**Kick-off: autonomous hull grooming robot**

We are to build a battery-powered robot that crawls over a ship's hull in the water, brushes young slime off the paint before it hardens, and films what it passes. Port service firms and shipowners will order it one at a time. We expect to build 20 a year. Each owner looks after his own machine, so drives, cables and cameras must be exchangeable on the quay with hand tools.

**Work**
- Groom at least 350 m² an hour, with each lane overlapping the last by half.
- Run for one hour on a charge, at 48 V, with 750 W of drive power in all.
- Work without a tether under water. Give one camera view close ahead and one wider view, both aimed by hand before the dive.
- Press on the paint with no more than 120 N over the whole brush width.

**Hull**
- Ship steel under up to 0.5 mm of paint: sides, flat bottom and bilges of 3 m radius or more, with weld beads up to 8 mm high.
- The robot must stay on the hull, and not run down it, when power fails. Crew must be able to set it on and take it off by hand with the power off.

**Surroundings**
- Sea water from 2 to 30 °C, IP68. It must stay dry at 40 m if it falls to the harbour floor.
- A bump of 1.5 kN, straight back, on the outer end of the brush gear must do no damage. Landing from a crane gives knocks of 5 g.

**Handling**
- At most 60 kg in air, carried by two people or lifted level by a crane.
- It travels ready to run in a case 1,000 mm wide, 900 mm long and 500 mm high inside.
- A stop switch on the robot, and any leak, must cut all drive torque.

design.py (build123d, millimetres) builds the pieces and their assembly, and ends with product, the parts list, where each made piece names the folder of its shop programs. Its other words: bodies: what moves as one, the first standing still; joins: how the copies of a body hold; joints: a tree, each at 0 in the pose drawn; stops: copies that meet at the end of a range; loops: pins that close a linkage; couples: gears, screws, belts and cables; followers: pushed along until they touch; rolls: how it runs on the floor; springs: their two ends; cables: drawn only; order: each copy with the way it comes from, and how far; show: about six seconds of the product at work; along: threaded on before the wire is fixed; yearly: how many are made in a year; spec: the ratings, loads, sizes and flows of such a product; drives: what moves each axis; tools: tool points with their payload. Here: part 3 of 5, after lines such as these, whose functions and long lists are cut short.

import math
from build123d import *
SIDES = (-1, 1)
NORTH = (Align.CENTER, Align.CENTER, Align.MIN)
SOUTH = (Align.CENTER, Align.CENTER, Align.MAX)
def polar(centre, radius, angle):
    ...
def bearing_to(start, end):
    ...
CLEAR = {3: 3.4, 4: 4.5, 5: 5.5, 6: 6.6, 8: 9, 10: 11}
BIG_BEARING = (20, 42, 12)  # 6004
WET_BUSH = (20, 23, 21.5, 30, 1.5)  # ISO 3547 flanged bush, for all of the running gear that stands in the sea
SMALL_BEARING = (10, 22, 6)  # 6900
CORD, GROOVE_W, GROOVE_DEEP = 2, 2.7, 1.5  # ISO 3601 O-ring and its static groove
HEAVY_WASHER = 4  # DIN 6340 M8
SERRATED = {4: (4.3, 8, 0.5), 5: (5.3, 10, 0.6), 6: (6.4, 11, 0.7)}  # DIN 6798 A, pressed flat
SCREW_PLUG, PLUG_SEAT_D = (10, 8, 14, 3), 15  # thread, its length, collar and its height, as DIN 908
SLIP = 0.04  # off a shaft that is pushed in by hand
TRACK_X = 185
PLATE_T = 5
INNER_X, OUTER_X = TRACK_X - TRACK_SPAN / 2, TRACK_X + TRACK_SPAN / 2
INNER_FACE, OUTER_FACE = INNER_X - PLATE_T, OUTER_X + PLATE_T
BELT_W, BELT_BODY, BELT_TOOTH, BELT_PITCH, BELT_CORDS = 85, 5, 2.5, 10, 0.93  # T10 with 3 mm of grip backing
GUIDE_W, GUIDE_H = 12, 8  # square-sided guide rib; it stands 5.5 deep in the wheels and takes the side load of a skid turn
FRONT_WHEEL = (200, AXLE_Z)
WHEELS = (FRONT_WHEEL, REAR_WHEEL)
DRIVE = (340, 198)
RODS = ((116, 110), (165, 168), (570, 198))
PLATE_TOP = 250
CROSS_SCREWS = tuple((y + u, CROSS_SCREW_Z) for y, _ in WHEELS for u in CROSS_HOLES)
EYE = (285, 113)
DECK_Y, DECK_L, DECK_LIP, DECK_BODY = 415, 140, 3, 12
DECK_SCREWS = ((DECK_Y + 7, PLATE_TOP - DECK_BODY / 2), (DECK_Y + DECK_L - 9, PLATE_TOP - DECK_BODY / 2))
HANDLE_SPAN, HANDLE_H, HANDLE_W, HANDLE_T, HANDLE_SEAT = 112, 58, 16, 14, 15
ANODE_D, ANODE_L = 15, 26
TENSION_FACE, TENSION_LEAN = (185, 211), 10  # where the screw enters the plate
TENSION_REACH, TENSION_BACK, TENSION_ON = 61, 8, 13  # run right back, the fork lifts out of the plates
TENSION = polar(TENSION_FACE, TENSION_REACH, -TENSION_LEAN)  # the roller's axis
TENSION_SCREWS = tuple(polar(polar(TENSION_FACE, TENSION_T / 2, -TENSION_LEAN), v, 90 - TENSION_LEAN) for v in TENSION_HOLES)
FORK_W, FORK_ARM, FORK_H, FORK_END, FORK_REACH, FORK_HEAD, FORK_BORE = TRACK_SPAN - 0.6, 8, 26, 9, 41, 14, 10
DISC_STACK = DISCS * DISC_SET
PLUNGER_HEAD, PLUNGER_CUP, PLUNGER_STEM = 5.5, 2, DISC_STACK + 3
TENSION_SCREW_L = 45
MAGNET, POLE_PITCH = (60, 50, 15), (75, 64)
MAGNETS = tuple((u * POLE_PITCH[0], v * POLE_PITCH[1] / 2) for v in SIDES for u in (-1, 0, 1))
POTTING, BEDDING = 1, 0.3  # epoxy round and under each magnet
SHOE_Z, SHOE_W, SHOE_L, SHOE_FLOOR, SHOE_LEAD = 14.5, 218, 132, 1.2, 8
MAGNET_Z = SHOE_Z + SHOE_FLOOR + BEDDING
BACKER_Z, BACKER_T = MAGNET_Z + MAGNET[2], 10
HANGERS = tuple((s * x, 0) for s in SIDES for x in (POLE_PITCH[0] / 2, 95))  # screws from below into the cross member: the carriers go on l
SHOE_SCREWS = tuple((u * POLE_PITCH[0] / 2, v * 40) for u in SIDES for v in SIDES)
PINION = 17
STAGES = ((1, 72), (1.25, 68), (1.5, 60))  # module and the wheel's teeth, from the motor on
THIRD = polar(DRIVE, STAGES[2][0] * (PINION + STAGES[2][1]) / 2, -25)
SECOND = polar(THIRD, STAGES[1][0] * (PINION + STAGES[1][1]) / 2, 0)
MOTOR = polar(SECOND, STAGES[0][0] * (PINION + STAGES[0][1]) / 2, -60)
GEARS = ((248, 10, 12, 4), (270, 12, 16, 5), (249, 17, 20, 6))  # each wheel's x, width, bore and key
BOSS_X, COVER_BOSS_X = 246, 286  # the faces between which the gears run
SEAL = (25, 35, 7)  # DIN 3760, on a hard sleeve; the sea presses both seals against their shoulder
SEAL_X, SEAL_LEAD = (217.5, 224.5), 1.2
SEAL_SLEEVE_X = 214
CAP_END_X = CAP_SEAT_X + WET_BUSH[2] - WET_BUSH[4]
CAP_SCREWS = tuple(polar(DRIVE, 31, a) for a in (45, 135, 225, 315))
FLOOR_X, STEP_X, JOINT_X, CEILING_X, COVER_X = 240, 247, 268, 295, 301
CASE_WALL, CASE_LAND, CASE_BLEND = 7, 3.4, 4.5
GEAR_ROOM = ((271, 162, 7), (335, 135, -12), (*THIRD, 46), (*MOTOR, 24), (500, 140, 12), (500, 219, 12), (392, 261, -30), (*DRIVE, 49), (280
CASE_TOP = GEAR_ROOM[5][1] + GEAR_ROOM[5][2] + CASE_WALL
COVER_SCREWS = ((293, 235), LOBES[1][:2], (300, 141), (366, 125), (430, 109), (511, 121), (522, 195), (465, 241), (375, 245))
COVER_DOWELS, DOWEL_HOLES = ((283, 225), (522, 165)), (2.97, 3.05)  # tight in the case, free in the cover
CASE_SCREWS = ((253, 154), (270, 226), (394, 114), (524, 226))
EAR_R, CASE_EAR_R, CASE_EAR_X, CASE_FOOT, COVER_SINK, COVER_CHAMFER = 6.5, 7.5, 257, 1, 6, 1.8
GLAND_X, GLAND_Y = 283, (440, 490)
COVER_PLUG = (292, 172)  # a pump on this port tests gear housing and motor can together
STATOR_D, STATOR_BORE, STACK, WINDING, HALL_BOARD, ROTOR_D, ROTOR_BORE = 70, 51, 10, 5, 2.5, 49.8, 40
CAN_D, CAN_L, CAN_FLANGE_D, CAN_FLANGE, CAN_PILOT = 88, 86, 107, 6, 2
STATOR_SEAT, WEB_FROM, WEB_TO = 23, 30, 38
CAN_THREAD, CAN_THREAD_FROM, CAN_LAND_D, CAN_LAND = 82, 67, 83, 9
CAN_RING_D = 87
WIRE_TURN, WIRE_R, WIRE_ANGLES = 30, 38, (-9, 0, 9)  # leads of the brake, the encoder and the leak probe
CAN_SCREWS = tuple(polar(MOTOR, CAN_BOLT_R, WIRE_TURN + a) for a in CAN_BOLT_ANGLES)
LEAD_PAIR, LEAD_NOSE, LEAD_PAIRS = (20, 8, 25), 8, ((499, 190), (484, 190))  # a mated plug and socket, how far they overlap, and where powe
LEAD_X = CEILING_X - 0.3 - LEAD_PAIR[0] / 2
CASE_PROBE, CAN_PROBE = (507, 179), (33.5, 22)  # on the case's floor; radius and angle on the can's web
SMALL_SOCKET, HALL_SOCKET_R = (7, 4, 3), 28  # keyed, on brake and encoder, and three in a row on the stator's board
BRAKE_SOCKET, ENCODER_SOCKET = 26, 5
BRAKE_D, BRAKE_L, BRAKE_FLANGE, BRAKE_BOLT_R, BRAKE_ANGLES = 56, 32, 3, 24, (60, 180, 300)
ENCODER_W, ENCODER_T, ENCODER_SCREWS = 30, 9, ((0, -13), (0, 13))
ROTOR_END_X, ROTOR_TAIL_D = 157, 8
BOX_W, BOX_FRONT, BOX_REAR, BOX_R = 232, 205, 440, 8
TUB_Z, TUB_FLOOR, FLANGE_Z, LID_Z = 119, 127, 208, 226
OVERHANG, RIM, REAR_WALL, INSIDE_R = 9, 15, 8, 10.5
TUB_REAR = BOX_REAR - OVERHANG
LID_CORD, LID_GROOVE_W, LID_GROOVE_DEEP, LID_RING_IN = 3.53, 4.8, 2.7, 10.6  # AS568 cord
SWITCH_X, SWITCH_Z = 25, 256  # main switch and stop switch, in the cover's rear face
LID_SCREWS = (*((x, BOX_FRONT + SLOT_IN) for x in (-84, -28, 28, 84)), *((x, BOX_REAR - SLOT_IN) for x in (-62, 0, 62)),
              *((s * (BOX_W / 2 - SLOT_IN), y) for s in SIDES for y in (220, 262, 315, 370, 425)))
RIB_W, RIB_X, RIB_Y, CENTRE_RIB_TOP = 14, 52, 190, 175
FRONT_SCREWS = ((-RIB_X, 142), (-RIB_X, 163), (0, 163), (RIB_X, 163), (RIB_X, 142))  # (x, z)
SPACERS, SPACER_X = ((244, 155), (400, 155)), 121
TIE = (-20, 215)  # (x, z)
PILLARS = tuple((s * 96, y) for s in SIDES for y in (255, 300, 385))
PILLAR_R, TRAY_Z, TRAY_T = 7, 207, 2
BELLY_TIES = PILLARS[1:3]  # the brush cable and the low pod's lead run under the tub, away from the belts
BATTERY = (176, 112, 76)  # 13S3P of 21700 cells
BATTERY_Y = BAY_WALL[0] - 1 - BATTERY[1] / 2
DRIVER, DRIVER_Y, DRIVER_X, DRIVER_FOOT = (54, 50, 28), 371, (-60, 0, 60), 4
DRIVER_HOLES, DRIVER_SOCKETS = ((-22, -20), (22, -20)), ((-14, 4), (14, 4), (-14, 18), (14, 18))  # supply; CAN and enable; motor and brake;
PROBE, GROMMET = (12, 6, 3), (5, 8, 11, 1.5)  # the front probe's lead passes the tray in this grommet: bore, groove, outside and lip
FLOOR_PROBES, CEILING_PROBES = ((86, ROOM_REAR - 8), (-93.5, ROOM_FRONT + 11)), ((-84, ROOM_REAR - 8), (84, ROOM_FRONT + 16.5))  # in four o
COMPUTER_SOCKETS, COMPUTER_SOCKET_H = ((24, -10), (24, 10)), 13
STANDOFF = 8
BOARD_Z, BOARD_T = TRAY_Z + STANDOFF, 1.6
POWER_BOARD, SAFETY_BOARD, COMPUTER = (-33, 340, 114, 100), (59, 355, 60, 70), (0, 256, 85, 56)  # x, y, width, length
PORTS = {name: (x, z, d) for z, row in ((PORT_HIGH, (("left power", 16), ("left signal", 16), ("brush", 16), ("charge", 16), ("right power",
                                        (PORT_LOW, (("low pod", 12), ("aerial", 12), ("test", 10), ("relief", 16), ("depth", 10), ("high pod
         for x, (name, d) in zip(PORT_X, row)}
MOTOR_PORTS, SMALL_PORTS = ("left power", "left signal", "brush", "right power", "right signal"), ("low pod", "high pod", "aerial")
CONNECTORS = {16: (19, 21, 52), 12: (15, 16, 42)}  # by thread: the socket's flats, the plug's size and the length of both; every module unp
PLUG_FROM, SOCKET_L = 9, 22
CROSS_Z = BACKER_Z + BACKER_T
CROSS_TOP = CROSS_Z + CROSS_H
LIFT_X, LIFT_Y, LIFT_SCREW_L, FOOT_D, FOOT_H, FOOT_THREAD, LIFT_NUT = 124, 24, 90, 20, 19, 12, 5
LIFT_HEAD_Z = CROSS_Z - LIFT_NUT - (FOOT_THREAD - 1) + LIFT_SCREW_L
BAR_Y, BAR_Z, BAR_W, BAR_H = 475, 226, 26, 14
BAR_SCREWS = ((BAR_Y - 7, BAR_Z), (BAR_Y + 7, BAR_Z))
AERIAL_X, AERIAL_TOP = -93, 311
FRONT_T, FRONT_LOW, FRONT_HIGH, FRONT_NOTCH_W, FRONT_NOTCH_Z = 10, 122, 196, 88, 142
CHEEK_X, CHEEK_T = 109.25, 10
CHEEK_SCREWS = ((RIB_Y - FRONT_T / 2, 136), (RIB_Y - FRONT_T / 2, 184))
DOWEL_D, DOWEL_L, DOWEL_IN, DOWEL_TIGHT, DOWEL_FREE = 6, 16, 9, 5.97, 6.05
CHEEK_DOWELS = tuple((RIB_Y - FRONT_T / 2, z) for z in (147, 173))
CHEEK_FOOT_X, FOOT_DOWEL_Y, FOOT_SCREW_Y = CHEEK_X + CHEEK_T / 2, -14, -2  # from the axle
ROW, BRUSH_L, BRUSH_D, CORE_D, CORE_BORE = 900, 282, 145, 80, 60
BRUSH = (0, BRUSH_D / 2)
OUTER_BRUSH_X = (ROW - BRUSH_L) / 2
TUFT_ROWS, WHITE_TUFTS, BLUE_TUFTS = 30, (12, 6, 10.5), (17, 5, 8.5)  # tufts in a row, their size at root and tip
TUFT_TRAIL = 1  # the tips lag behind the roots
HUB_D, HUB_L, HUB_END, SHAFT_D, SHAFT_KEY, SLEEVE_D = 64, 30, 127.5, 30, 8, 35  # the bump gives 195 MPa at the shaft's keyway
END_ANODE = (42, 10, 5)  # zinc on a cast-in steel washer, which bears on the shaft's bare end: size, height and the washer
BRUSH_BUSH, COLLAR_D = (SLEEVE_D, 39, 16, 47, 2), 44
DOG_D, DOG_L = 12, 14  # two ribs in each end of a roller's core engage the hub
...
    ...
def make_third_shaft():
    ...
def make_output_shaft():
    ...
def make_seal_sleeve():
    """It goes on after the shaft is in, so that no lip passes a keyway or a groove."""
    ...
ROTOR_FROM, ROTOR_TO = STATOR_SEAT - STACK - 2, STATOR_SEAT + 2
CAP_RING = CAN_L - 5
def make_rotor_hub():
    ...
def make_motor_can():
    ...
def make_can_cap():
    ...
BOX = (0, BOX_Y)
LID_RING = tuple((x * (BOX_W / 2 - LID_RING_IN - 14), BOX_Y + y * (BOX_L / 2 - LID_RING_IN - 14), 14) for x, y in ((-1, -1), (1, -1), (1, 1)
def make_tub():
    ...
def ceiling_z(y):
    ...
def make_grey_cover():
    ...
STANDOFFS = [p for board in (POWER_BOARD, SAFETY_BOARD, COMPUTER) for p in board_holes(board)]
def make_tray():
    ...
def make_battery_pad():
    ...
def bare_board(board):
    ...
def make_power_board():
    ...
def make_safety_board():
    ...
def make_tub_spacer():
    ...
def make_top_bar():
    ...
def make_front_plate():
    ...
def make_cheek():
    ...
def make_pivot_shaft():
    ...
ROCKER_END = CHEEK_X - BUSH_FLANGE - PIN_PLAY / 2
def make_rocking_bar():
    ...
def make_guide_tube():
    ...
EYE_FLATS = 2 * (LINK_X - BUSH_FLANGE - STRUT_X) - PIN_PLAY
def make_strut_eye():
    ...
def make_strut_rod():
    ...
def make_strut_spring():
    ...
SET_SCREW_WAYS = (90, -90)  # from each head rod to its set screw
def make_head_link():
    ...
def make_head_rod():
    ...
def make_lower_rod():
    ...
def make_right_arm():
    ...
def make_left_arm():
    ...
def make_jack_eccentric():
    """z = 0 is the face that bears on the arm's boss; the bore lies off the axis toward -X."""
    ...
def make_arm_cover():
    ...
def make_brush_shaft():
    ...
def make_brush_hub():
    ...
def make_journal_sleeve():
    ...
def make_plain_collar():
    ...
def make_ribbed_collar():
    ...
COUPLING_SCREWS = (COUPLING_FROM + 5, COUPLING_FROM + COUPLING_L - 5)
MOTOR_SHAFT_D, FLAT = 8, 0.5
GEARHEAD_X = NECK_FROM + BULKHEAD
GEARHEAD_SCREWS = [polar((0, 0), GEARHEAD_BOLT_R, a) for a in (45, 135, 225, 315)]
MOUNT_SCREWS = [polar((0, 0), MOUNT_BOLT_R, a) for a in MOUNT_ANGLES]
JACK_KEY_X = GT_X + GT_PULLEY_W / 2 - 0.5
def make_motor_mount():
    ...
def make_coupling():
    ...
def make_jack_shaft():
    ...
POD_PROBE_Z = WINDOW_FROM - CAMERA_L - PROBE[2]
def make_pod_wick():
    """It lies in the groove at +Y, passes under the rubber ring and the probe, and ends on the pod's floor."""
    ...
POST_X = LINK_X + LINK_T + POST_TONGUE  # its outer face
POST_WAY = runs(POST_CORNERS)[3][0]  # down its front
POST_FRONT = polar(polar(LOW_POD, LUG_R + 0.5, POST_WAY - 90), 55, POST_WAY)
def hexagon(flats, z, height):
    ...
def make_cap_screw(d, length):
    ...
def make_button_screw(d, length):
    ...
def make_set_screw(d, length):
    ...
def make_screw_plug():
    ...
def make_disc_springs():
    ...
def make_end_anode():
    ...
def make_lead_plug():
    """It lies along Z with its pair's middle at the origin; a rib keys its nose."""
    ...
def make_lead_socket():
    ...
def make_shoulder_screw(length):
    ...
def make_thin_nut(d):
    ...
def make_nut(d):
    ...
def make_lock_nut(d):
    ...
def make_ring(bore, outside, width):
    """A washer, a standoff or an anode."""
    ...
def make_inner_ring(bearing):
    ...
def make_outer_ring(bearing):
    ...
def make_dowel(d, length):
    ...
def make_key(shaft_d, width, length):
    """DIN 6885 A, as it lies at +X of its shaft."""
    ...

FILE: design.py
def make_circlip():
    with BuildPart() as ring:
        with BuildSketch():
            with Locations((0, 0.5)):
                Circle(11.6)
            with Locations((-3.8, -10.3), (3.8, -10.3)):
                Rectangle(4, 5)
            Circle(9.5, mode=Mode.SUBTRACT)
            Rectangle(3.6, 20, align=(Align.CENTER, Align.MAX), mode=Mode.SUBTRACT)
        extrude(amount=1.2)
    return ring.part


def make_bush(bore, outside, length, flange_d, flange):
    with BuildPart() as bush:
        revolve(stepped(flange - length, ((outside, 0), (flange_d, flange)), bore, edge=0.3), Axis.Z)
    return bush.part


def make_lip_seal(shaft_d, outside, width):
    r, room = shaft_d / 2, (outside - shaft_d) / 2
    with BuildPart() as seal:
        with BuildSketch(Plane.XZ):
            Polygon(*[(r + u * room, v * width) for u, v in ((0.2, 0), (1, 0), (1, 1), (0.72, 1), (0.72, 0.3), (0.35, 0.3), (0.35, 0.92), (0.2, 0.92), (0, 0.76), (0, 0.68))], align=None)
        revolve(axis=Axis.Z)
    return seal.part


def make_o_ring(mean_d, cord=CORD):
    with BuildPart() as ring:
        Torus(mean_d / 2, cord / 2)
    return ring.part


def laid_o_ring(datum, corners, grow, cord):
    path = (side_view(datum) * outline(corners, grow)).outer_wire()
    with BuildPart() as ring:
        with BuildSketch(Plane(origin=path @ 0, z_dir=path % 0)):
            Circle(cord / 2)
        sweep(path=path)
    return ring.part


def make_gland(thread):
    flats, height, cable = {12: (15, 22, 5), 16: (20, 26, 10), 20: (24, 28, 10)}[thread]
    with BuildPart() as gland:
        Cylinder(flats / 2 - 0.2, height, align=NORTH)
        fillet(gland.edges().sort_by(Axis.Z)[-1], 0.22 * flats)
        Cylinder(thread / 2, 8, align=SOUTH)
        hexagon(flats, 0, 0.18 * height)
        hexagon(flats, 0.3 * height, 0.4 * height)
        Hole(cable / 2)
    return gland.part


def make_track_belt():
    half = BELT_W / 2
    with BuildPart() as belt:
        with BuildSketch(side_view(DRIVE, -half)):
            add(outline(TRACK_LOOP, BELT_BODY - BELT_CORDS))
            add(outline(TRACK_LOOP, -BELT_CORDS), mode=Mode.SUBTRACT)
            with Locations(*belt_teeth(TRACK_LOOP, BELT_PITCH)):
                Polygon((-3, 0), (3, 0), (1.75, BELT_CORDS + BELT_TOOTH), (-1.75, BELT_CORDS + BELT_TOOTH), align=None)
        extrude(amount=BELT_W)
        with BuildSketch(side_view(DRIVE, -GUIDE_W / 2)):
            add(outline(TRACK_LOOP))
            add(outline(TRACK_LOOP, -BELT_CORDS - GUIDE_H), mode=Mode.SUBTRACT)
        extrude(amount=GUIDE_W)
    return belt.part


def make_brush_belt():
    with BuildPart() as belt:
        with BuildSketch(side_view(BRUSH)):
            add(outline(BRUSH_LOOP, GT_BACK - GT_CORDS))
            add(outline(BRUSH_LOOP, -GT_CORDS), mode=Mode.SUBTRACT)
            with Locations(*belt_teeth(BRUSH_LOOP, GT_PITCH)):
                with Locations((0, GT_CORDS + 0.6)):
                    Circle(1.4)
        extrude(amount=GT_W)
    return belt.part


def make_belt_pulley(teeth, bore, key, flanged=False):
    rim = teeth * GT_PITCH / (2 * math.pi) - GT_CORDS
    with BuildPart() as pulley:
        with BuildSketch():
            Circle(rim)
            with PolarLocations(rim - 0.55, teeth):
                Circle(1.65, mode=Mode.SUBTRACT)
        extrude(amount=GT_PULLEY_W)
        if flanged:
            with Locations((0, 0, 0), (0, 0, GT_PULLEY_W - GT_FLANGE)):
                Cylinder(GT_FLANGE_D / 2, GT_FLANGE, align=NORTH)
        Hole(bore / 2)
        hub_keyway(bore, key, 0, GT_PULLEY_W)
    return pulley.part


def make_roller_brush(count, root_d, tip):
    pitch = (BRUSH_L - tip) / (count - 0.5)
    length = math.sqrt(BRUSH_D**2 - (tip + 2 * TUFT_TRAIL) ** 2) / 2 - CORE_D / 2 + 1
    with BuildPart() as tuft:
        for d, trail, z in ((root_d, 0, 0), (tip, TUFT_TRAIL, length)):
            with BuildSketch(Plane(origin=(0, -trail, z))):
                Circle(d / 2)
        loft(ruled=True)
    with BuildPart() as brush:
        revolve(stepped(-BRUSH_L / 2, ((CORE_D, BRUSH_L / 2),), ((HUB_D, HUB_L - HUB_END), (CORE_BORE, HUB_END - HUB_L), (HUB_D, BRUSH_L / 2))), Axis.Z)
        with Locations(*[(0, s * HUB_D / 2, end * (HUB_END - HUB_L + DOG_L / 2)) for s in SIDES for end in SIDES]):
            Cylinder(DOG_D / 2 - 0.1, DOG_L)
        with Locations(*[Rot(0, 0, 360 * (row + 0.5) / TUFT_ROWS) * Pos(CORE_D / 2 - 1, 0, (tip - BRUSH_L) / 2 + (k + row % 2 / 2) * pitch) * Rot(0, 90, 0)
                         for row in range(TUFT_ROWS) for k in range(count)]):
            add(tuft.part)
    return brush.part


def make_magnet():
    with BuildPart() as magnet:
        extrude(magnet_outline(), amount=MAGNET[2])
    return magnet.part


def make_magnet_potting():
    """Each magnet is slid on to the backer with a jig and bonded; the shoe is then pushed over them with epoxy in its pockets."""
    with BuildPart() as potting:
        extrude(Pos(0, 0, -BEDDING) * magnet_outline(POTTING), amount=BEDDING + MAGNET[2])
        extrude(magnet_outline(), amount=MAGNET[2], mode=Mode.SUBTRACT)
    return potting.part


def make_jack_foot():
    with BuildPart() as foot:
        revolve(stepped(-FOOT_H, ((FOOT_D, 6 - FOOT_H), (FOOT_D - 4, 0)), edge=1), Axis.Z)
        tapped(10, FOOT_THREAD)
    return foot.part


def make_head_anode():
    with BuildPart() as anode:
        revolve(stepped(0, ((HEAD_ANODE_D, HEAD_ANODE_L),), HEAD_ROD_DS[1] + 0.1, edge=1), Axis.Z)
        with Locations(facing((HEAD_ANODE_D / 2, 0, HEAD_ANODE_L / 2), (1, 0, 0))):
            drilled(5, HEAD_ANODE_D / 2)
    return anode.part


def make_handle():
    rise = HANDLE_H - HANDLE_T / 2
    radius = (rise**2 + (HANDLE_SPAN / 2 + 1) ** 2) / (2 * rise)
    with BuildPart() as handle:
        with BuildSketch(Plane.XZ):
            with Locations((0, rise)):
                RectangleRounded(HANDLE_W, HANDLE_T, 0.45 * HANDLE_T)
        revolve(axis=Axis((0, 0, rise - radius), (1, 0, 0)))
        split(bisect_by=Plane.XY)
        with Locations(*[(0, s * HANDLE_SPAN / 2, HANDLE_H) for s in SIDES]):
            drilled(11, HANDLE_H - HANDLE_SEAT)
            drilled(CLEAR[6], HANDLE_H)
    return handle.part


EYE_WIRE, EYE_RING_R, EYE_MIDDLE = 10, 17.5, 22.5  # DIN 580 M10
LINK_WIRE, LINK_RING_R = 5, 20


def make_eye_bolt():
    with BuildPart() as bolt:
        Cylinder(5, 17, align=SOUTH)
        Cylinder(12.5, 3.6, align=NORTH)
        with Locations((0, 0, 3.6)):
            Cone(12.2, 2.8, 4.4, align=NORTH)
        with Locations(Location((0, 0, EYE_MIDDLE + 0.2), (90, 0, 0))):
            Torus(EYE_RING_R, EYE_WIRE / 2)
    return bolt.part


def make_line_ring():
    with BuildPart() as ring:
        Torus(LINK_RING_R, LINK_WIRE / 2)
    return ring.part


def make_stator():
    """z = 0 is the stack's face that seats in the can; the Hall board is at the other end."""
    with BuildPart() as stator:
        Cylinder(STATOR_D / 2, STACK, align=NORTH)
        with Locations((0, 0, -WINDING)):
            Cylinder(STATOR_D / 2 - 2, STACK + 2 * WINDING, align=NORTH)
        with Locations((0, 0, -WINDING), (0, 0, STACK + WINDING)):
            with PolarLocations(STATOR_D / 2 - 6, 18, 10):
                Box(12, 1, 1.5 * WINDING, mode=Mode.SUBTRACT)
        with Locations((0, 0, STACK + WINDING)):
            Cylinder(STATOR_D / 2 - 3, HALL_BOARD, align=NORTH)
        with Locations((HALL_SOCKET_R, 0, STACK + WINDING + HALL_BOARD)):
            Box(SMALL_SOCKET[1], 2 * SMALL_SOCKET[0], SMALL_SOCKET[2], align=NORTH)
        Hole(STATOR_BORE / 2)
    return stator.part


def make_rotor():
    with BuildPart() as rotor:
        with BuildSketch():
            Circle(ROTOR_D / 2)
            Circle(ROTOR_BORE / 2, mode=Mode.SUBTRACT)
            with PolarLocations(ROTOR_D / 2, 20):
                Rectangle(5, 0.5, mode=Mode.SUBTRACT)
        extrude(amount=ROTOR_TO - ROTOR_FROM)
    return rotor.part


BRAKE_SCREWS = [polar((0, 0), BRAKE_BOLT_R, a) for a in BRAKE_ANGLES]


def side_socket(radius, angle, z):
    width, height, depth = SMALL_SOCKET
    with Locations(Rot(0, 0, angle) * Pos(radius, 0, z)):
        Box(depth, width, height, align=(Align.MAX, Align.CENTER, Align.CENTER), mode=Mode.SUBTRACT)


def make_brake():
    with BuildPart() as brake:
        revolve(stepped(0, ((BRAKE_D, BRAKE_L),), 15), Axis.Z)
        groove(15, BRAKE_D + 1, BRAKE_FLANGE, 5.6)
        with Locations(*BRAKE_SCREWS):
            Cylinder(2.75, BRAKE_L, align=NORTH)
            Hole(1.6)
        side_socket(BRAKE_D / 2, WIRE_ANGLES[0], BRAKE_SOCKET)
        with spots((0, 0), BRAKE_L, ENCODER_SCREWS):
            drilled(3, 7)
    return brake.part


def make_brake_disc():
    with BuildPart() as disc:
        revolve(stepped(BRAKE_FLANGE + 0.3, ((40, BRAKE_FLANGE + 5.3), (14, BRAKE_FLANGE + 10)), ROTOR_TAIL_D, edge=0.3), Axis.Z)
        hub_keyway(ROTOR_TAIL_D, 2, 0, BRAKE_L)
    return disc.part


def make_encoder():
    with BuildPart() as encoder:
        with BuildSketch():
            RectangleRounded(ENCODER_W, 34, 5)
            Circle(7.2, mode=Mode.SUBTRACT)
            with Locations(*ENCODER_SCREWS):
                Circle(1.6, mode=Mode.SUBTRACT)
        extrude(amount=ENCODER_T)
        side_socket(ENCODER_W / 2, WIRE_ANGLES[1], ENCODER_SOCKET)
        with spots((0, 0), ENCODER_T, ENCODER_SCREWS):
            drilled(6, 2)
    return encoder.part


def make_gearmotor():
    back = GEARHEAD_L + BRUSH_MOTOR_L
    with BuildPart() as motor:
        revolve(stepped(0, ((GEARHEAD_D, GEARHEAD_L), (BRUSH_MOTOR_D, back)), ((MOTOR_SHAFT_D + 0.1, 14), (0, back))), Axis.Z)
        with spots((0, 0), 0, GEARHEAD_SCREWS, under=True):
            drilled(3, 8)
        with Locations((0, 0, back)):  # keyed socket for the phases and the Hall sensors
            Box(16, 6, 4, align=SOUTH, mode=Mode.SUBTRACT)
    return motor.part


def make_gearmotor_shaft():
    tip = -JACK_FROM_X + 1 - GEARHEAD_X
    with BuildPart() as shaft:
        revolve(stepped(tip, ((MOTOR_SHAFT_D, 13.9),)), Axis.Z)
        with Locations((MOTOR_SHAFT_D / 2 - FLAT, 0, tip)):
            Box(2, MOTOR_SHAFT_D, 10, align=(Align.MIN, Align.CENTER, Align.MIN), mode=Mode.SUBTRACT)
    return shaft.part


def make_camera():
    with BuildPart() as camera:
        revolve(stepped(0, ((CAMERA_D - 0.1, CAMERA_L),), ((0, CAMERA_L - 7), (20, CAMERA_L - 4), (31, CAMERA_L))), Axis.Z)
        with Locations((0, 0, CAMERA_L - 16)):
            Sphere(12)  # the lens
        with Locations((0, 0, CAMERA_L - 4)):
            with PolarLocations(12.7, 8):
                Cylinder(1.6, 1.5, align=NORTH)  # ring of lamps
    return camera.part


def make_battery():
    with BuildPart() as pack:
        Box(*BATTERY, align=NORTH)
        fillet(pack.edges().filter_by(Axis.Z), 10)
    return pack.part

def make_driver():
    width, length, height = DRIVER
    with BuildPart() as driver:
        Box(width, length, DRIVER_FOOT, align=NORTH)
        with Locations((0, length / 2, 0)):
            Box(width, length - 10, height, align=(Align.CENTER, Align.MAX, Align.MIN))
        with Locations(*DRIVER_HOLES):
            Hole(1.6)
        with Locations(*[(u, v, height) for u, v in DRIVER_SOCKETS]):  # keyed sockets
            Box(14, 8, 6, align=SOUTH, mode=Mode.SUBTRACT)
    return driver.part


def make_computer():
    with BuildPart() as computer:
        add(bare_board(COMPUTER))
        with Locations((-8, -2, BOARD_T)):
            Box(44, 36, 12, align=NORTH)  # heat sink over the processor
        with Locations(*[(-8 + 6 * k, -2, BOARD_T + 12) for k in range(-3, 4)]):
            Box(3, 36, 8, align=SOUTH, mode=Mode.SUBTRACT)
        with Locations(*[(u, v, BOARD_T) for u, v in COMPUTER_SOCKETS]):
            Box(14, 16, COMPUTER_SOCKET_H, align=NORTH)  # camera and network sockets
    return computer.part


def make_port_fitting(thread, flats, steps):
    """A fitting for the rear wall: its thread, a hexagon against the wall, and what stands outside."""
    with BuildPart() as fitting:
        revolve(stepped(-REAR_WALL, ((thread, 0), *steps)), Axis.Z)
        hexagon(flats, 0, 4)
    return fitting.part


def make_relief_valve():
    """The sea holds its poppet shut; gas from a cell lifts it and leaves by four vents. The poppet and its spring are inside"""
    with BuildPart() as valve:
        add(make_port_fitting(16, 19, ((18, 26),)))
        with spots((0, 0), -REAR_WALL, [(0, 0)], under=True):
            drilled(10, REAR_WALL + 6)
        with Locations(*[facing((*polar((0, 0), 9, a), 15), (*polar((0, 0), 1, a), 0)) for a in (0, 90, 180, 270)]):
            drilled(5, 4)
    return valve.part


def make_turn_switch(knob_d, height):
    """Its stem only turns, so the sea's pressure cannot work it."""
    with BuildPart() as switch:
        add(make_port_fitting(16, 21, ((15, 7), (knob_d, height))))
        with Locations(*[(s * (knob_d / 2 + 3), 0, height) for s in SIDES]):
            Box(knob_d, knob_d, 8, align=SOUTH, mode=Mode.SUBTRACT)
    return switch.part


def make_bulkhead_socket(thread):
    with BuildPart() as socket:
        add(make_port_fitting(thread, CONNECTORS[thread][0], ((thread, SOCKET_L),)))
        with BuildSketch(Plane.XY.offset(SOCKET_L)):
            add(contact_outline(thread / 2 - 2))
        extrude(amount=-8, mode=Mode.SUBTRACT)
    return socket.part


def contact_outline(radius):
    """A flat keys the plug in its socket."""
    with BuildSketch() as shape:
        Circle(radius)
        with Locations((radius - 1, 0)):
            Rectangle(2, 2 * radius, align=(Align.MIN, Align.CENTER), mode=Mode.SUBTRACT)
    return shape.sketch


def make_cable_plug(thread):
    _, sleeve_d, length = CONNECTORS[thread]
    with BuildPart() as plug:
        revolve(stepped(PLUG_FROM, ((sleeve_d, SOCKET_L + 8), (thread - 3, length)), ((thread, SOCKET_L), (0, length))), Axis.Z)
        with BuildSketch(Plane.XY.offset(SOCKET_L)):
            add(contact_outline(thread / 2 - 2.1))
        extrude(amount=-7)
    return plug.part


def make_aerial():
    height = AERIAL_TOP - BAR_Z - BAR_H / 2
    with BuildPart() as aerial:
        with BuildSketch(Plane.XZ):
            Polygon((0, -BAR_H - 10), (4, -BAR_H - 10), (4, 0), (7, 0), (7, 10), (5, 14), (4.5, height - 20), (1.5, height), (0, height), align=None)
        revolve(axis=Axis.Z)
    return aerial.part


TIE_T = 1.1
TIE_LOOP = ((5.8, 18, 4.7),)  # each cable's middle, off the face and along it from the screw, and the loop's radius round it
BELLY_LOOP = ((5.8, 20, 4.7), (3.3, 13.8, 2.2))
POST_TIE_W, POST_DEEP = 2.5, 15.2
POST_LEAD = POST_DEEP + 2.1


def make_cable_tie(loop):
    with BuildPart() as tie:
        with BuildSketch(Plane.YZ):
            with Locations((0, -4)):
                Rectangle(TIE_T, loop[0][1] + 3, align=(Align.MAX, Align.MIN))
            for grow, mode in ((TIE_T, Mode.ADD), (0, Mode.SUBTRACT)):
                for off, along, r in loop:
                    with Locations((-off, along)):
                        Circle(r + grow, mode=mode)
        extrude(amount=2.4, both=True)
        with Locations(facing((0, -TIE_T, 0), (0, -1, 0))):
            Cylinder(4.2, TIE_T, align=SOUTH)
            drilled(3.2, TIE_T)
    return tie.part


def make_post_tie():
    """Round the post and the lead behind it; y runs back from the post's front."""
    flank = ((POST_RIB / 2, 0, 0.1), (POST_W / 2, POST_FLUTE, 0.1), (POST_W / 2, POST_DEEP, 0.1))
    loop = (*flank, (0, POST_LEAD, 2.1), *((-x, y, r) for x, y, r in flank[::-1]))
    with BuildPart() as tie:
        with BuildSketch():
            add(outline(loop, TIE_T))
            with Locations((-POST_W / 2 - 0.5, POST_DEEP - 5)):
                Rectangle(4, 4.5, align=(Align.MAX, Align.CENTER))
            add(outline(loop), mode=Mode.SUBTRACT)
        extrude(amount=POST_TIE_W / 2, both=True)
    return tie.part


def make_grommet():
    bore, groove_d, outside, lip = GROMMET
    with BuildPart() as grommet:
        revolve(stepped(-lip, ((outside, 0), (groove_d, TRAY_T), (outside, TRAY_T + lip)), bore, edge=0.4), Axis.Z)
    return grommet.part


def make_leak_probe():
    with BuildPart() as probe:
        Box(*PROBE, align=NORTH)
    return probe.part


# ---- Places
def across(side, x, at, turn=0):
    """On an axis across the robot, x from its middle on that side, with z pointing outward."""
    return Plane(origin=(side * x, *at), x_dir=(0, *polar((0, 0), 1, turn)), z_dir=(side, 0, 0)).location


def outward(x, points, turn=0):
    return [across(side, x, at, turn) for side in SIDES for at in points]


def inward(x, points, turn=0):
    return [across(-side, -x, at, turn) for side in SIDES for at in points]


def flat(x, thickness, at):
    """A plate that serves both sides, its inner face at x."""
    return [across(1, side * (x + thickness / 2) - thickness / 2, at) for side in SIDES]


def paired(*lists):
    """Several lists of places for both sides as one: all the left ones, then all the right ones."""
    return [place for half in (0, 1) for places in lists for place in places[half * len(places) // 2:(half + 1) * len(places) // 2]]


def within(frames, places):
    return [frame * (place if isinstance(place, Location) else Pos(*place)) for frame in frames for place in places]


def placed(piece, places):
    return [place * piece for place in places]


def pinion_turn(wheel_turn, wheel, pinion, stage):
    """The angle at which a pinion's teeth stand in its wheel's gaps."""
    way = bearing_to(wheel, pinion)
    return (way + 180 + (180 - (wheel_turn - way) * STAGES[stage][1]) / PINION) % (360 / PINION)


OUTPUT_TURN = runs(TRACK_LOOP)[0][0] - 90
THIRD_TURN = pinion_turn(OUTPUT_TURN, DRIVE, THIRD, 2)
SECOND_TURN = pinion_turn(THIRD_TURN, THIRD, SECOND, 1)
ROTOR_TURN = pinion_turn(SECOND_TURN, SECOND, MOTOR, 0)
BRUSH_TURN = runs(BRUSH_LOOP)[0][0] - 90
JACK_TURN = bearing_to(JACK, tuple(max(belt_teeth(BRUSH_LOOP, GT_PITCH), key=lambda tooth: tooth.position.Y).position))

TRACKS = [Pos(side * TRACK_X, 0, 0) for side in SIDES]
DECKS = within(TRACKS, [(0, DECK_Y + DECK_L / 2, PLATE_TOP)])
CARRIERS = [Pos(0, y, 0) for y, _ in WHEELS]
LIFTS = [Pos(side * LIFT_X, y + LIFT_Y, 0) for side in SIDES for y, _ in WHEELS]
TENSIONERS = within(TRACKS, [Pos(0, *TENSION_FACE) * Rot(90 - TENSION_LEAN, 0, 0)])
DISC_SEAT = FORK_REACH - FORK_BORE - TENSION_REACH  # from the tension plate's face
TENSION_TIP = DISC_SEAT + DISC_STACK + PLUNGER_HEAD - PLUNGER_CUP
CANS = inward(OUTER_FACE, [MOTOR], WIRE_TURN)
STRUTS = [Pos(side * STRUT_X, *STRUT_PIN) for side in SIDES]
BRUSH_MOTOR = across(1, 0, JACK)
BRUSH_CAN = across(1, 0, JACK, GLAND_LEAN)
PIVOT_BUSH = (PIN_D, BUSH_D, BUSH_L, BUSH_FLANGE_D, BUSH_FLANGE)
LINK_FACE = LINK_X + LINK_T
STALK = Pos(STALK_X, BAR_Y, STALK_TOP) * Rot(0, 0, -HIGH_YAW)
KNUCKLES = [Pos(LOW_POD_X, *LOW_POD) * Rot(LOW_TILT, 0, 0), STALK * Pos(STALK_FLAT + LUG_T / 2, 0, 0) * Rot(HIGH_TILT, 0, 0)]
PODS = within(KNUCKLES, [Pos(0, LUG_AT, LUG_RISE + POD_FLAT) * Rot(90, 0, 0)])
HEAD_ROD_SCREWS = [(polar(rod, d / 2 - SLIP / 2 + 6, way), way) for rod, d, way in zip(HEAD_RODS, HEAD_ROD_DS, SET_SCREW_WAYS)]
BELLY = [Pos(x, y, TUB_Z) * Rot(0, 0, 90) * Rot(90, 0, 0) for x, y in BELLY_TIES]
POST_TIE = Plane(origin=(POST_W / 2 - POST_X, *POST_FRONT), x_dir=(1, 0, 0), z_dir=(0, *polar((0, 0), -1, POST_WAY))).location
LEAD_PLACES = [Pos(side * LEAD_X, *at) for side in SIDES for at in LEAD_PAIRS]
CAN_PROBE_PLACE = Rot(0, 0, CAN_PROBE[1]) * Pos(CAN_PROBE[0], 0, WEB_TO) * Rot(0, 0, 90)
BRUSH_PROBE = BRUSH_CAN * Pos(0, -10, MOTOR_CAN_FLOOR - PROBE[2])

# At each joint of the frame a serrated washer under one screw bites through the anodising, and bonds the piece to the zincs
# For each of these screws: its thread, its seats, and the seats that have such a washer.
BONDED = {
    "Flange screw": (4, [facing((x, y, FLANGE_Z), (0, 0, -1)) for x, y in LID_SCREWS], (5,)),
    "Inner plate screw": (4, inward(INNER_FACE, TENSION_SCREWS), (0, 2)),
    "Bearing cap screw": (4, outward(INNER_X, CAP_SCREWS), (0, 4)),
    "Cover screw": (4, outward(COVER_X - COVER_SINK, COVER_SCREWS), (0, len(COVER_SCREWS))),
    "Can screw": (4, inward(OUTER_FACE - CAN_FLANGE, CAN_SCREWS), (0, 4)),
    "Mount screw": (4, within([BRUSH_MOTOR], [Pos(x, y, MOUNT_X) * Rot(180, 0, 0) for x, y in MOUNT_SCREWS]), (0, 1, 2, 3)),
    "Front screw": (5, [facing((x, RIB_Y - FRONT_T, z), (0, -1, 0)) for x, z in FRONT_SCREWS], (0,)),
    "Cheek screw": (5, outward(CHEEK_X + CHEEK_T, CHEEK_SCREWS), (0, 2)),
    "Bar screw": (5, outward(INNER_X, BAR_SCREWS), (0, 2)),
    "Inner rod screw": (5, inward(INNER_FACE, RODS + DECK_SCREWS), (4, 9)),
    "Outer rod screw": (5, outward(OUTER_FACE, RODS + DECK_SCREWS[:1]), (3, 7)),
    "Case screw": (5, outward(CASE_EAR_X, CASE_SCREWS), (3, 7)),
    "Case nut": (5, inward(OUTER_X, CASE_SCREWS), (3, 7)),
    "Spacer screw": (6, outward(INNER_X, SPACERS), (1, 3)),
    "Member screw": (6, outward(INNER_X, CROSS_SCREWS), (0, 2, 4, 6)),
}
BONDS = {d: [(name, k) for name, (size, _, picked) in BONDED.items() if size == d for k in picked] for d in SERRATED}


def seats(name):
    d, places, picked = BONDED[name]
    return [place * Pos(0, 0, SERRATED[d][2] * (k in picked)) for k, place in enumerate(places)]


def bond_seats(d):
    return [BONDED[name][1][k] for name, k in BONDS[d]]


def ports(*names):
    return [facing((PORTS[name][0], TUB_REAR, PORTS[name][1]), (0, 1, 0)) for name in names]


if __name__ == "__main__":
    wheel_bushes = paired(outward(TRACK_X + BELT_W / 2 - WET_BUSH[4], WHEELS), inward(TRACK_X - BELT_W / 2 + WET_BUSH[4], WHEELS))
    output_bearings = inward(BOSS_X, [DRIVE])
    gear_bearings = paired(inward(BOSS_X, (SECOND, THIRD)), outward(COVER_BOSS_X, (SECOND, THIRD, DRIVE)))
    rotor_bearings = within(CANS, [(0, 0, CAN_PILOT - JOURNAL), (0, 0, WEB_FROM)])
    shafts = ((SECOND, SECOND_TURN), (THIRD, THIRD_TURN), (DRIVE, OUTPUT_TURN))
    wheels = [outward(gear[0], [at], turn) for gear, (at, turn) in zip(GEARS, shafts)]
    keys = [placed(make_key(gear[2], gear[3], length), outward(BOSS_X + middle, [at], turn)) for gear, (middle, length), (at, turn) in zip(GEARS, KEYS, shafts)]
    assembly = Compound(children=[
        Pos(*BOX, LID_Z) * make_tub(),  # Tub-1
        Pos(*BOX, LID_Z) * make_grey_cover(),  # Grey cover-1
        Pos(*BOX, LID_Z - LID_GROOVE_DEEP / 2) * laid_o_ring(BOX, LID_RING, (LID_CORD - LID_GROOVE_W) / 2, LID_CORD),  # Cover cord-1
        *placed(make_cap_screw(4, 25), seats("Flange screw")),  # Flange screw
        Pos(0, BATTERY_Y, TUB_FLOOR) * make_battery(),  # Battery-1
        Pos(0, BATTERY_Y, (TUB_FLOOR + BATTERY[2] + TRAY_Z) / 2 - 3) * make_battery_pad(),  # Battery pad-1
        *placed(make_driver(), [Pos(x, DRIVER_Y, TUB_FLOOR) for x in DRIVER_X]),  # Motor driver
        *placed(make_cap_screw(3, 8), [Pos(x + u, DRIVER_Y + v, TUB_FLOOR + DRIVER_FOOT) for x in DRIVER_X for u, v in DRIVER_HOLES]),  # Driver screw
        *placed(make_leak_probe(), [Pos(*FLOOR_PROBES[0], TUB_FLOOR), Pos(*FLOOR_PROBES[1], TUB_FLOOR) * Rot(0, 0, 90), *[Pos(x, y, ceiling_z(y) - PROBE[2]) for x, y in CEILING_PROBES]]),  # Leak probe
        *placed(make_leak_probe(), paired(outward(FLOOR_X, [CASE_PROBE], 90), [CANS[0] * CAN_PROBE_PLACE, CANS[1] * CAN_PROBE_PLACE])),  # Drive probe
        BRUSH_PROBE * make_leak_probe(),  # Brush probe-1
        *placed(make_leak_probe(), within(PODS, [(0, POD_PROBE_Y, POD_PROBE_Z)])),  # Pod probe
        *placed(make_pod_wick(), PODS),  # Pod wick
        Pos(*BOX, TRAY_Z) * make_tray(),  # Tray-1
        Pos(*FLOOR_PROBES[1], TRAY_Z) * make_grommet(),  # Grommet-1
        *placed(make_cap_screw(4, 10), [Pos(x, y, TRAY_Z + TRAY_T) for x, y in PILLARS]),  # Tray screw
        *placed(make_ring(3, 4.2, STANDOFF), [Pos(x, y, TRAY_Z) for x, y in STANDOFFS]),  # Standoff
        Pos(*POWER_BOARD[:2], BOARD_Z) * make_power_board(),  # Power board-1
        Pos(*SAFETY_BOARD[:2], BOARD_Z) * make_safety_board(),  # Safety board-1
        Pos(*COMPUTER[:2], BOARD_Z) * make_computer(),  # Computer-1
        *placed(make_cap_screw(3, 6), [Pos(x, y, BOARD_Z + BOARD_T) for x, y in STANDOFFS]),  # Board screw
        *placed(make_bulkhead_socket(16), ports(*MOTOR_PORTS)),  # Motor socket
        *placed(make_cable_plug(16), ports(*MOTOR_PORTS)),  # Motor plug
        *placed(make_bulkhead_socket(12), ports(*SMALL_PORTS)),  # Small socket
        *placed(make_cable_plug(12), ports(*SMALL_PORTS)),  # Small plug
        *placed(make_gland(12), within(PODS, [Rot(180, 0, 0)])),  # Small gland
        facing((SWITCH_X, BOX_REAR, SWITCH_Z), (0, 1, 0)) * make_turn_switch(28, 24),  # Stop switch-1
        facing((-SWITCH_X, BOX_REAR, SWITCH_Z), (0, 1, 0)) * make_turn_switch(18, 22),  # Main switch-1
        *placed(make_port_fitting(16, 19, ((15, 8), (20, 24))), ports("charge")),  # Charge socket
        *placed(make_port_fitting(10, 16, ((13, 9),)), ports("depth")),  # Depth sensor
        *placed(make_port_fitting(10, 16, ((11, 12),)), ports("test")),  # Test plug
        *placed(make_relief_valve(), ports("relief")),  # Relief valve
        Pos(TIE[0], BOX_FRONT, TIE[1]) * make_cable_tie(TIE_LOOP),  # Cable tie-1
        *placed(make_cable_tie(BELLY_LOOP), BELLY),  # Belly tie
        POST_TIE * make_post_tie(),  # Post tie-1
        *placed(make_button_screw(3, 6), [facing((TIE[0], BOX_FRONT - TIE_T, TIE[1]), (0, -1, 0)), *[facing((x, y, TUB_Z - TIE_T), (0, 0, -1)) for x, y in BELLY_TIES]]),  # Tie screw
        Pos(0, RIB_Y, FRONT_LOW) * Rot(90, 0, 0) * make_front_plate(),  # Front plate-1
        *placed(make_button_screw(5, 20), seats("Front screw")),  # Front screw
        *placed(make_cheek(), flat(CHEEK_X, CHEEK_T, HEAD_PIVOT)),  # Cheek
        *placed(make_button_screw(5, 20), seats("Cheek screw")),  # Cheek screw
        *placed(make_dowel(DOWEL_D, DOWEL_L), outward(CHEEK_X - DOWEL_IN, CHEEK_DOWELS)),  # Cheek dowel
        *placed(make_dowel(DOWEL_D, DOWEL_L), [facing((s * CHEEK_FOOT_X, FRONT_WHEEL[0] + FOOT_DOWEL_Y, CROSS_TOP + DOWEL_IN), (0, 0, -1)) for s in SIDES]),  # Foot dowel
        *placed(make_cap_screw(5, 35), [facing((s * CHEEK_FOOT_X, FRONT_WHEEL[0] + FOOT_SCREW_Y, CROSS_Z), (0, 0, -1)) for s in SIDES]),  # Foot screw
        *placed(make_tub_spacer(), outward(SPACER_X, SPACERS)),  # Tub spacer
        *placed(make_cap_screw(6, 30), seats("Spacer screw")),  # Spacer screw
        *placed(make_cross_member(), within(CARRIERS, [(0, 0, CROSS_Z)])),  # Cross member
        *placed(make_button_screw(6, 20), seats("Member screw")),  # Member screw
        *placed(make_cap_screw(10, LIFT_SCREW_L), within(LIFTS, [(0, 0, LIFT_HEAD_Z)])),  # Jack screw
        *placed(make_thin_nut(10), within(LIFTS, [(0, 0, CROSS_Z - LIFT_NUT)])),  # Jack nut
        *placed(make_jack_foot(), within(LIFTS, [(0, 0, CROSS_Z - LIFT_NUT)])),  # Jack foot
        Pos(0, BAR_Y, BAR_Z) * make_top_bar(),  # Top bar-1
        *placed(make_button_screw(5, 16), seats("Bar screw")),  # Bar screw
        Pos(AERIAL_X, BAR_Y, BAR_Z + BAR_H / 2) * make_aerial(),  # Aerial-1
        *placed(make_lock_nut(8), [facing((x, BAR_Y, BAR_Z - BAR_H / 2), (0, 0, -1)) for x in (AERIAL_X, STALK_X)]),  # Bar nut
        *placed(make_inner_plate(), flat(INNER_FACE, PLATE_T, FRONT_WHEEL)),  # Inner plate
        *placed(make_outer_plate(), flat(OUTER_X, PLATE_T, FRONT_WHEEL)),  # Outer plate
        *placed(make_cross_rod(), outward(TRACK_X, RODS)),  # Cross rod
        *placed(make_button_screw(5, 16), seats("Inner rod screw")),  # Inner rod screw
        *placed(make_button_screw(5, 16), seats("Outer rod screw")),  # Outer rod screw
        *placed(make_button_screw(4, 16), seats("Inner plate screw")),  # Inner plate screw
        *placed(make_button_screw(4, 16), outward(OUTER_FACE, TENSION_SCREWS)),  # Outer plate screw
        *placed(make_wheel_axle(), outward(TRACK_X, WHEELS)),  # Wheel axle
        *placed(make_ring(8.4, 23, HEAVY_WASHER), paired(inward(INNER_FACE, WHEELS), outward(OUTER_FACE, WHEELS))),  # Axle washer
        *placed(make_button_screw(8, 20), paired(inward(INNER_FACE - HEAVY_WASHER, WHEELS), outward(OUTER_FACE + HEAVY_WASHER, WHEELS))),  # Axle screw
        *placed(make_axle_spacer(), paired(outward(INNER_X, WHEELS), inward(OUTER_X, WHEELS))),  # Axle spacer
        *placed(make_track_wheel(), outward(TRACK_X, WHEELS)),  # Track wheel
        *placed(make_bush(*WET_BUSH), wheel_bushes),  # Wheel bush
        *placed(make_track_belt(), [across(1, side * TRACK_X, DRIVE) for side in SIDES]),  # Track belt
        *placed(make_magnet_backer(), within(CARRIERS, [(0, 0, BACKER_Z)])),  # Magnet backer
        *placed(make_slide_shoe(), within(CARRIERS, [(0, 0, SHOE_Z)])),  # Slide shoe
        *placed(make_magnet(), within(CARRIERS, [(x, y, MAGNET_Z) for x, y in MAGNETS])),  # Magnet
        *placed(make_magnet_potting(), within(CARRIERS, [(x, y, MAGNET_Z) for x, y in MAGNETS])),  # Magnet potting
        *placed(make_button_screw(4, 20), within(CARRIERS, [(x, y, CROSS_Z) for x, y in SHOE_SCREWS])),  # Shoe screw
        *placed(make_cap_screw(5, 25), within(CARRIERS, [facing((x, y, BACKER_Z), (0, 0, -1)) for x, y in HANGERS])),  # Hanger screw
        *placed(make_tension_plate(), TENSIONERS),  # Tension plate
        *placed(make_set_screw(8, TENSION_SCREW_L), within(TENSIONERS, [(0, 0, TENSION_TIP + TENSION_SCREW_L)])),  # Tension screw
        *placed(make_nut(8), TENSIONERS),  # Tension nut
        *placed(make_tension_fork(), within(TRACKS, [Pos(0, *TENSION) * Rot(-TENSION_LEAN, 0, 0)])),  # Tension fork
        *placed(make_disc_springs(), within(TENSIONERS, [(0, 0, DISC_SEAT)])),  # Disc springs
        *placed(make_tension_plunger(), within(TENSIONERS, [(0, 0, DISC_SEAT + DISC_STACK)])),  # Tension plunger
        *placed(make_tension_roller(), outward(TRACK_X, [TENSION])),  # Tension roller
        *placed(make_roller_axle(), outward(TRACK_X, [TENSION])),  # Roller axle
        *placed(make_deck(), DECKS),  # Deck
        *placed(make_handle(), within(DECKS, [(0, 0, DECK_LIP)])),  # Handle
        *placed(make_cap_screw(6, 25), within(DECKS, [(0, s * HANDLE_SPAN / 2, DECK_LIP + HANDLE_SEAT) for s in SIDES])),  # Handle screw
        *placed(make_ring(CLEAR[5], ANODE_D, ANODE_L), outward(OUTER_FACE, DECK_SCREWS[1:])),  # Anode
        *placed(make_button_screw(5, 45), outward(OUTER_FACE + ANODE_L, DECK_SCREWS[1:])),  # Anode screw
        *placed(make_eye_bolt(), outward(OUTER_FACE, [EYE], -15)),  # Eye bolt
        *placed(make_lock_nut(10), inward(OUTER_X, [EYE])),  # Eye nut
        across(-1, OUTER_FACE, EYE, -15) * Pos(-EYE_RING_R, 0, EYE_MIDDLE + 0.2) * Rot(0, 0, -45) * Pos(0, LINK_RING_R - (LINK_WIRE + EYE_WIRE) / 2, 0) * make_line_ring(),  # Line ring-1
        across(-1, JOINT_X, DRIVE) * make_left_gear_case(),  # Left gear case-1
        across(1, JOINT_X, DRIVE) * make_right_gear_case(),  # Right gear case-1
        across(-1, JOINT_X, DRIVE) * make_left_gear_cover(),  # Left gear cover-1
        across(1, JOINT_X, DRIVE) * make_right_gear_cover(),  # Right gear cover-1
        *placed(laid_o_ring(DRIVE, GEAR_ROOM, CASE_LAND, CORD), flat(JOINT_X - GROOVE_DEEP / 2, 0, DRIVE)),  # Case O-ring
        *placed(make_dowel(3, 12), outward(JOINT_X - 6.5, COVER_DOWELS)),  # Cover dowel
        *placed(make_cap_screw(4, 35), seats("Cover screw")),  # Cover screw
        *placed(make_cap_screw(5, 35), seats("Case screw")),  # Case screw
        *placed(make_lock_nut(5), seats("Case nut")),  # Case nut
        *placed(make_gland(20), [Pos(side * GLAND_X, y, CASE_TOP) for side in SIDES for y in GLAND_Y]),  # Drive gland
        *placed(make_lip_seal(*SEAL), paired(inward(SEAL_X[0] + SEAL[2], [DRIVE]), inward(SEAL_X[1] + SEAL[2], [DRIVE]))),  # Output seal
        *placed(make_seal_sleeve(), outward(SEAL_SLEEVE_X, [DRIVE])),  # Seal sleeve
        across(-1, JOINT_X, DRIVE) * make_left_lead_duct(),  # Left lead duct-1
        across(1, JOINT_X, DRIVE) * make_right_lead_duct(),  # Right lead duct-1
        *placed(make_lead_plug(), LEAD_PLACES),  # Lead plug
        *placed(make_lead_socket(), LEAD_PLACES),  # Lead socket
        *placed(make_screw_plug(), [*outward(COVER_X - SCREW_PLUG[3], [COVER_PLUG]), BRUSH_CAN * facing((BRUSH_GLAND_SEAT, 0, BRUSH_GLAND_X), (1, 0, 0))]),  # Drive test plug
        *placed(make_inner_ring(BIG_BEARING), output_bearings),  # Output bearing inner
        *placed(make_outer_ring(BIG_BEARING), output_bearings),  # Output bearing outer
        *placed(make_inner_ring(SMALL_BEARING), gear_bearings),  # Gear bearing inner
        *placed(make_outer_ring(SMALL_BEARING), gear_bearings),  # Gear bearing outer
        *placed(make_inner_ring(SMALL_BEARING), rotor_bearings),  # Rotor bearing inner
        *placed(make_outer_ring(SMALL_BEARING), rotor_bearings),  # Rotor bearing outer
        *placed(make_bearing_cap(), outward(INNER_FACE, [DRIVE])),  # Bearing cap
        *placed(make_bush(*WET_BUSH), outward(CAP_END_X, [DRIVE])),  # Output bush
        *placed(make_button_screw(4, 12), seats("Bearing cap screw")),  # Bearing cap screw
        *placed(make_rotor_shaft(), outward(BOSS_X, [MOTOR], ROTOR_TURN)),  # Rotor shaft
        *placed(make_second_shaft(), outward(BOSS_X, [SECOND], SECOND_TURN)),  # Second shaft
        *placed(make_third_shaft(), outward(BOSS_X, [THIRD], THIRD_TURN)),  # Third shaft
        *placed(make_output_shaft(), outward(BOSS_X, [DRIVE], OUTPUT_TURN)),  # Output shaft
        *placed(make_first_wheel(), wheels[0]),  # First wheel
        *placed(make_second_wheel(), wheels[1]),  # Second wheel
        *placed(make_output_wheel(), wheels[2]),  # Output wheel
        *keys[0],  # First key
        *keys[1],  # Second key
        *keys[2],  # Output key
        *placed(make_drive_pulley(), outward(TRACK_X, [DRIVE], OUTPUT_TURN)),  # Drive pulley
        *placed(make_key(BIG_BEARING[0], 6, PULLEY_KEY_L), outward(TRACK_X, [DRIVE], OUTPUT_TURN)),  # Pulley key
        *placed(make_circlip(), paired(*[outward(x + 0.05, [DRIVE]) for x in CIRCLIP_X])),  # Circlip
        *placed(make_motor_can(), CANS),  # Motor can
        *placed(make_o_ring(CAN_RING_D), within(CANS, [(0, 0, -GROOVE_DEEP / 2)])),  # Can O-ring
        *placed(make_cap_screw(4, 12), seats("Can screw")),  # Can screw

        *placed(make_stator(), outward(OUTER_FACE - STATOR_SEAT, [MOTOR], WIRE_TURN)),  # Stator
        *placed(make_rotor(), within(CANS, [(0, 0, ROTOR_FROM)])),  # Rotor
        *placed(make_rotor_hub(), CANS),  # Rotor hub
        *placed(make_brake(), within(CANS, [(0, 0, WEB_TO)])),  # Brake
        *placed(make_brake_disc(), inward(OUTER_FACE - WEB_TO, [MOTOR], ROTOR_TURN)),  # Brake disc
        *placed(make_key(ROTOR_TAIL_D, 2, BRAKE_KEY_L), outward(BRAKE_KEY_X, [MOTOR], ROTOR_TURN)),  # Brake key
        *placed(make_cap_screw(3, 40), within(CANS, [(x, y, WEB_TO + BRAKE_L) for x, y in BRAKE_SCREWS])),  # Brake screw
        *placed(make_encoder(), within(CANS, [(0, 0, WEB_TO + BRAKE_L)])),  # Encoder
        *placed(make_ring(ROTOR_TAIL_D + SLIP, 14, ENCODER_T - 2), within(CANS, [(0, 0, WEB_TO + BRAKE_L + 1)])),  # Encoder hub
        *placed(make_cap_screw(3, 12), within(CANS, [(x, y, WEB_TO + BRAKE_L + ENCODER_T - 2) for x, y in ENCODER_SCREWS])),  # Encoder screw
        *placed(make_can_cap(), CANS),  # Can cap
        *placed(make_o_ring(CAN_LAND_D - GROOVE_DEEP), within(CANS, [(0, 0, CAP_RING)])),  # Cap O-ring
        Pos(0, *ROCKER) * make_rocking_bar(),  # Rocking bar-1
        facing((0, ROCKER[0] + ROCKER_W / 2, ROCKER[1]), (0, 1, 0)) * make_ring(*BAR_ANODE),  # Bar anode-1
        facing((0, ROCKER[0] + ROCKER_W / 2 + BAR_ANODE[2], ROCKER[1]), (0, 1, 0)) * make_button_screw(5, 20),  # Bar anode screw-1
        *placed(make_bush(*PIVOT_BUSH), paired(inward(CHEEK_X, [ROCKER]), inward(LINK_X, [STRUT_PIN]))),  # Pivot bush
        *placed(make_ring(PIN_D, BUSH_FLANGE_D, THRUST_T), paired(inward(ROCKER_END + 12, [ROCKER]), inward(STRUT_X + EYE_FLATS / 2 + 16, [STRUT_PIN]))),  # Thrust washer
        *placed(make_shoulder_screw(12), outward(ROCKER_END, [ROCKER])),  # Bar pin
        *placed(make_bush(*HEAD_BUSH), outward(LINK_FACE, [HEAD_PIVOT])),  # Head bush
        across(1, 0, HEAD_PIVOT, PIVOT_WAY) * make_pivot_shaft(),  # Pivot shaft-1
        *placed(make_cap_screw(5, 25), [across(1, s * CHEEK_FOOT_X, HEAD_PIVOT, PIVOT_WAY) * facing((PIVOT_FLAT, 0, 0), (1, 0, 0)) for s in SIDES]),  # Pivot screw
        *placed(make_shoulder_screw(16), outward(STRUT_X + EYE_FLATS / 2, [STRUT_PIN])),  # Strut pin
        *placed(make_guide_tube(), within(STRUTS, [(0, 0, STRUT_L)])),  # Guide tube
        *placed(make_bush(*PIVOT_BUSH), within(STRUTS, [Pos(0, 0, STRUT_L - TUBE_BELOW + BUSH_FLANGE) * Rot(180, 0, 0), (0, 0, STRUT_L + TUBE_ABOVE - BUSH_FLANGE)])),  # Strut bush
        *placed(make_strut_eye(), STRUTS),  # Strut eye
        *placed(make_strut_rod(), STRUTS),  # Strut rod
        *placed(make_strut_spring(), within(STRUTS, [(0, 0, SPRING_SEAT)])),  # Strut spring
        *placed(make_ring(6.4, 12, 1.6), within(STRUTS, [(0, 0, STRUT_TOP)])),  # Strut washer
        *placed(make_lock_nut(6), within(STRUTS, [(0, 0, STRUT_TOP + 1.6)])),  # Strut nut
        *placed(make_head_link(), flat(LINK_X, LINK_T, JACK)),  # Head link
        across(1, 0, HEAD_RODS[0]) * make_head_rod(),  # Head rod-1
        across(1, 0, HEAD_RODS[1]) * make_lower_rod(),  # Lower rod-1
        *placed(make_set_screw(5, 6), [facing((x, *at), (0, *polar((0, 0), 1, way))) for x in (-LINK_X - LINK_T / 2, LINK_X + LINK_T / 2, MOUNT_X + MOUNT_T / 2) for at, way in HEAD_ROD_SCREWS]),  # Rod set screw
        across(1, HEAD_ANODE_X, HEAD_RODS[1], SET_SCREW_WAYS[1]) * make_head_anode(),  # Head anode-1
        facing((HEAD_ANODE_X + HEAD_ANODE_L / 2, *HEAD_ROD_SCREWS[1][0]), (0, 0, -1)) * make_set_screw(5, 6),  # Anode set screw-1
        across(-1, ARM_X, BRUSH) * make_left_arm(),  # Left arm-1
        across(1, ARM_X, BRUSH) * make_right_arm(),  # Right arm-1
        across(1, -LEFT_ARM_X - ARM_COVER_T, BRUSH) * make_arm_cover(),  # Arm cover-1
        *placed(make_button_screw(6, 30), [across(side, x, at) for side, x in zip(SIDES, (LEFT_ARM_X + ARM_COVER_T, RIGHT_ARM_X)) for at in HEAD_RODS]),  # Arm screw
        *placed(make_bush(*BRUSH_BUSH), inward(ARM_BOSS_X, [BRUSH])),  # Brush bush
        across(-1, ARM_BOSS_X, ECCENTRIC, THROW_WAY) * make_jack_eccentric(),  # Jack eccentric-1
        Pos(-ECCENTRIC_SCREW_X, ECCENTRIC[0], ECCENTRIC[1] + (ECCENTRIC_D - SLIP) / 2 + 5) * make_set_screw(4, 5),  # Eccentric screw-1
        across(1, ECCENTRIC_HEAD - ARM_BOSS_X, JACK) * make_bush(JACK_D, JACK_D + 2, 17, 18, 1),  # Jack bush-1
        across(1, 0, BRUSH, BRUSH_TURN) * make_brush_shaft(),  # Brush shaft-1
        *placed(make_key(SHAFT_D, SHAFT_KEY, 20), paired(*[outward(x, [BRUSH], BRUSH_TURN) for x in BRUSH_KEYS])),  # Brush key
        *placed(make_roller_brush(*WHITE_TUFTS), outward(OUTER_BRUSH_X, [BRUSH], BRUSH_TURN)),  # White roller
        across(1, 0, BRUSH, BRUSH_TURN) * make_roller_brush(*BLUE_TUFTS),  # Blue roller-1
        *placed(make_brush_hub(), paired(outward(HUB_END, [BRUSH], BRUSH_TURN), inward(COLLAR_END, [BRUSH], BRUSH_TURN), outward(OUTER_BRUSH_X + HUB_END, [BRUSH], BRUSH_TURN))),  # Brush hub
        *placed(make_journal_sleeve(), outward(HUB_END, [BRUSH])),  # Journal sleeve
        across(-1, RING_X, BRUSH, BRUSH_TURN) * make_plain_collar(),  # Plain collar-1
        across(1, RING_X, BRUSH, BRUSH_TURN) * make_ribbed_collar(),  # Ribbed collar-1
        *placed(make_o_ring(SHAFT_D + BUFFER_CORD, BUFFER_CORD), outward(SHAFT_END - BUFFER_GAP / 2, [BRUSH])),  # Roller buffer
        *placed(make_end_anode(), outward(SHAFT_END, [BRUSH])),  # End anode
        *placed(make_button_screw(8, 20), outward(SHAFT_END + END_ANODE[2], [BRUSH])),  # End screw
        across(-1, GT_X, BRUSH, BRUSH_TURN) * make_belt_pulley(BRUSH_TEETH, SHAFT_D, SHAFT_KEY, flanged=True),  # Brush pulley-1
        across(-1, GT_X, JACK, JACK_TURN) * make_belt_pulley(JACK_TEETH, JACK_D, 3),  # Jack pulley-1
        across(1, -GT_X - (GT_PULLEY_W + GT_W) / 2, BRUSH) * make_brush_belt(),  # Brush belt-1
        across(-1, JACK_FROM_X, JACK, JACK_TURN) * make_jack_shaft(),  # Jack shaft-1
        across(-1, JACK_KEY_X, JACK, JACK_TURN) * make_key(JACK_D, 3, 8),  # Jack key-1
        across(1, COUPLING_FROM, JACK, JACK_TURN) * make_coupling(),  # Coupling-1
        *placed(make_set_screw(5, 16), [across(1, x, JACK, JACK_TURN) * facing((d / 2 - FLAT + 16, 0, 0), (1, 0, 0)) for x, d in zip(COUPLING_SCREWS, (JACK_D, MOTOR_SHAFT_D))]),  # Coupling screw
        across(1, MOUNT_X, JACK) * make_motor_mount(),  # Motor mount-1
        *placed(make_cap_screw(4, 16), seats("Mount screw")),  # Mount screw
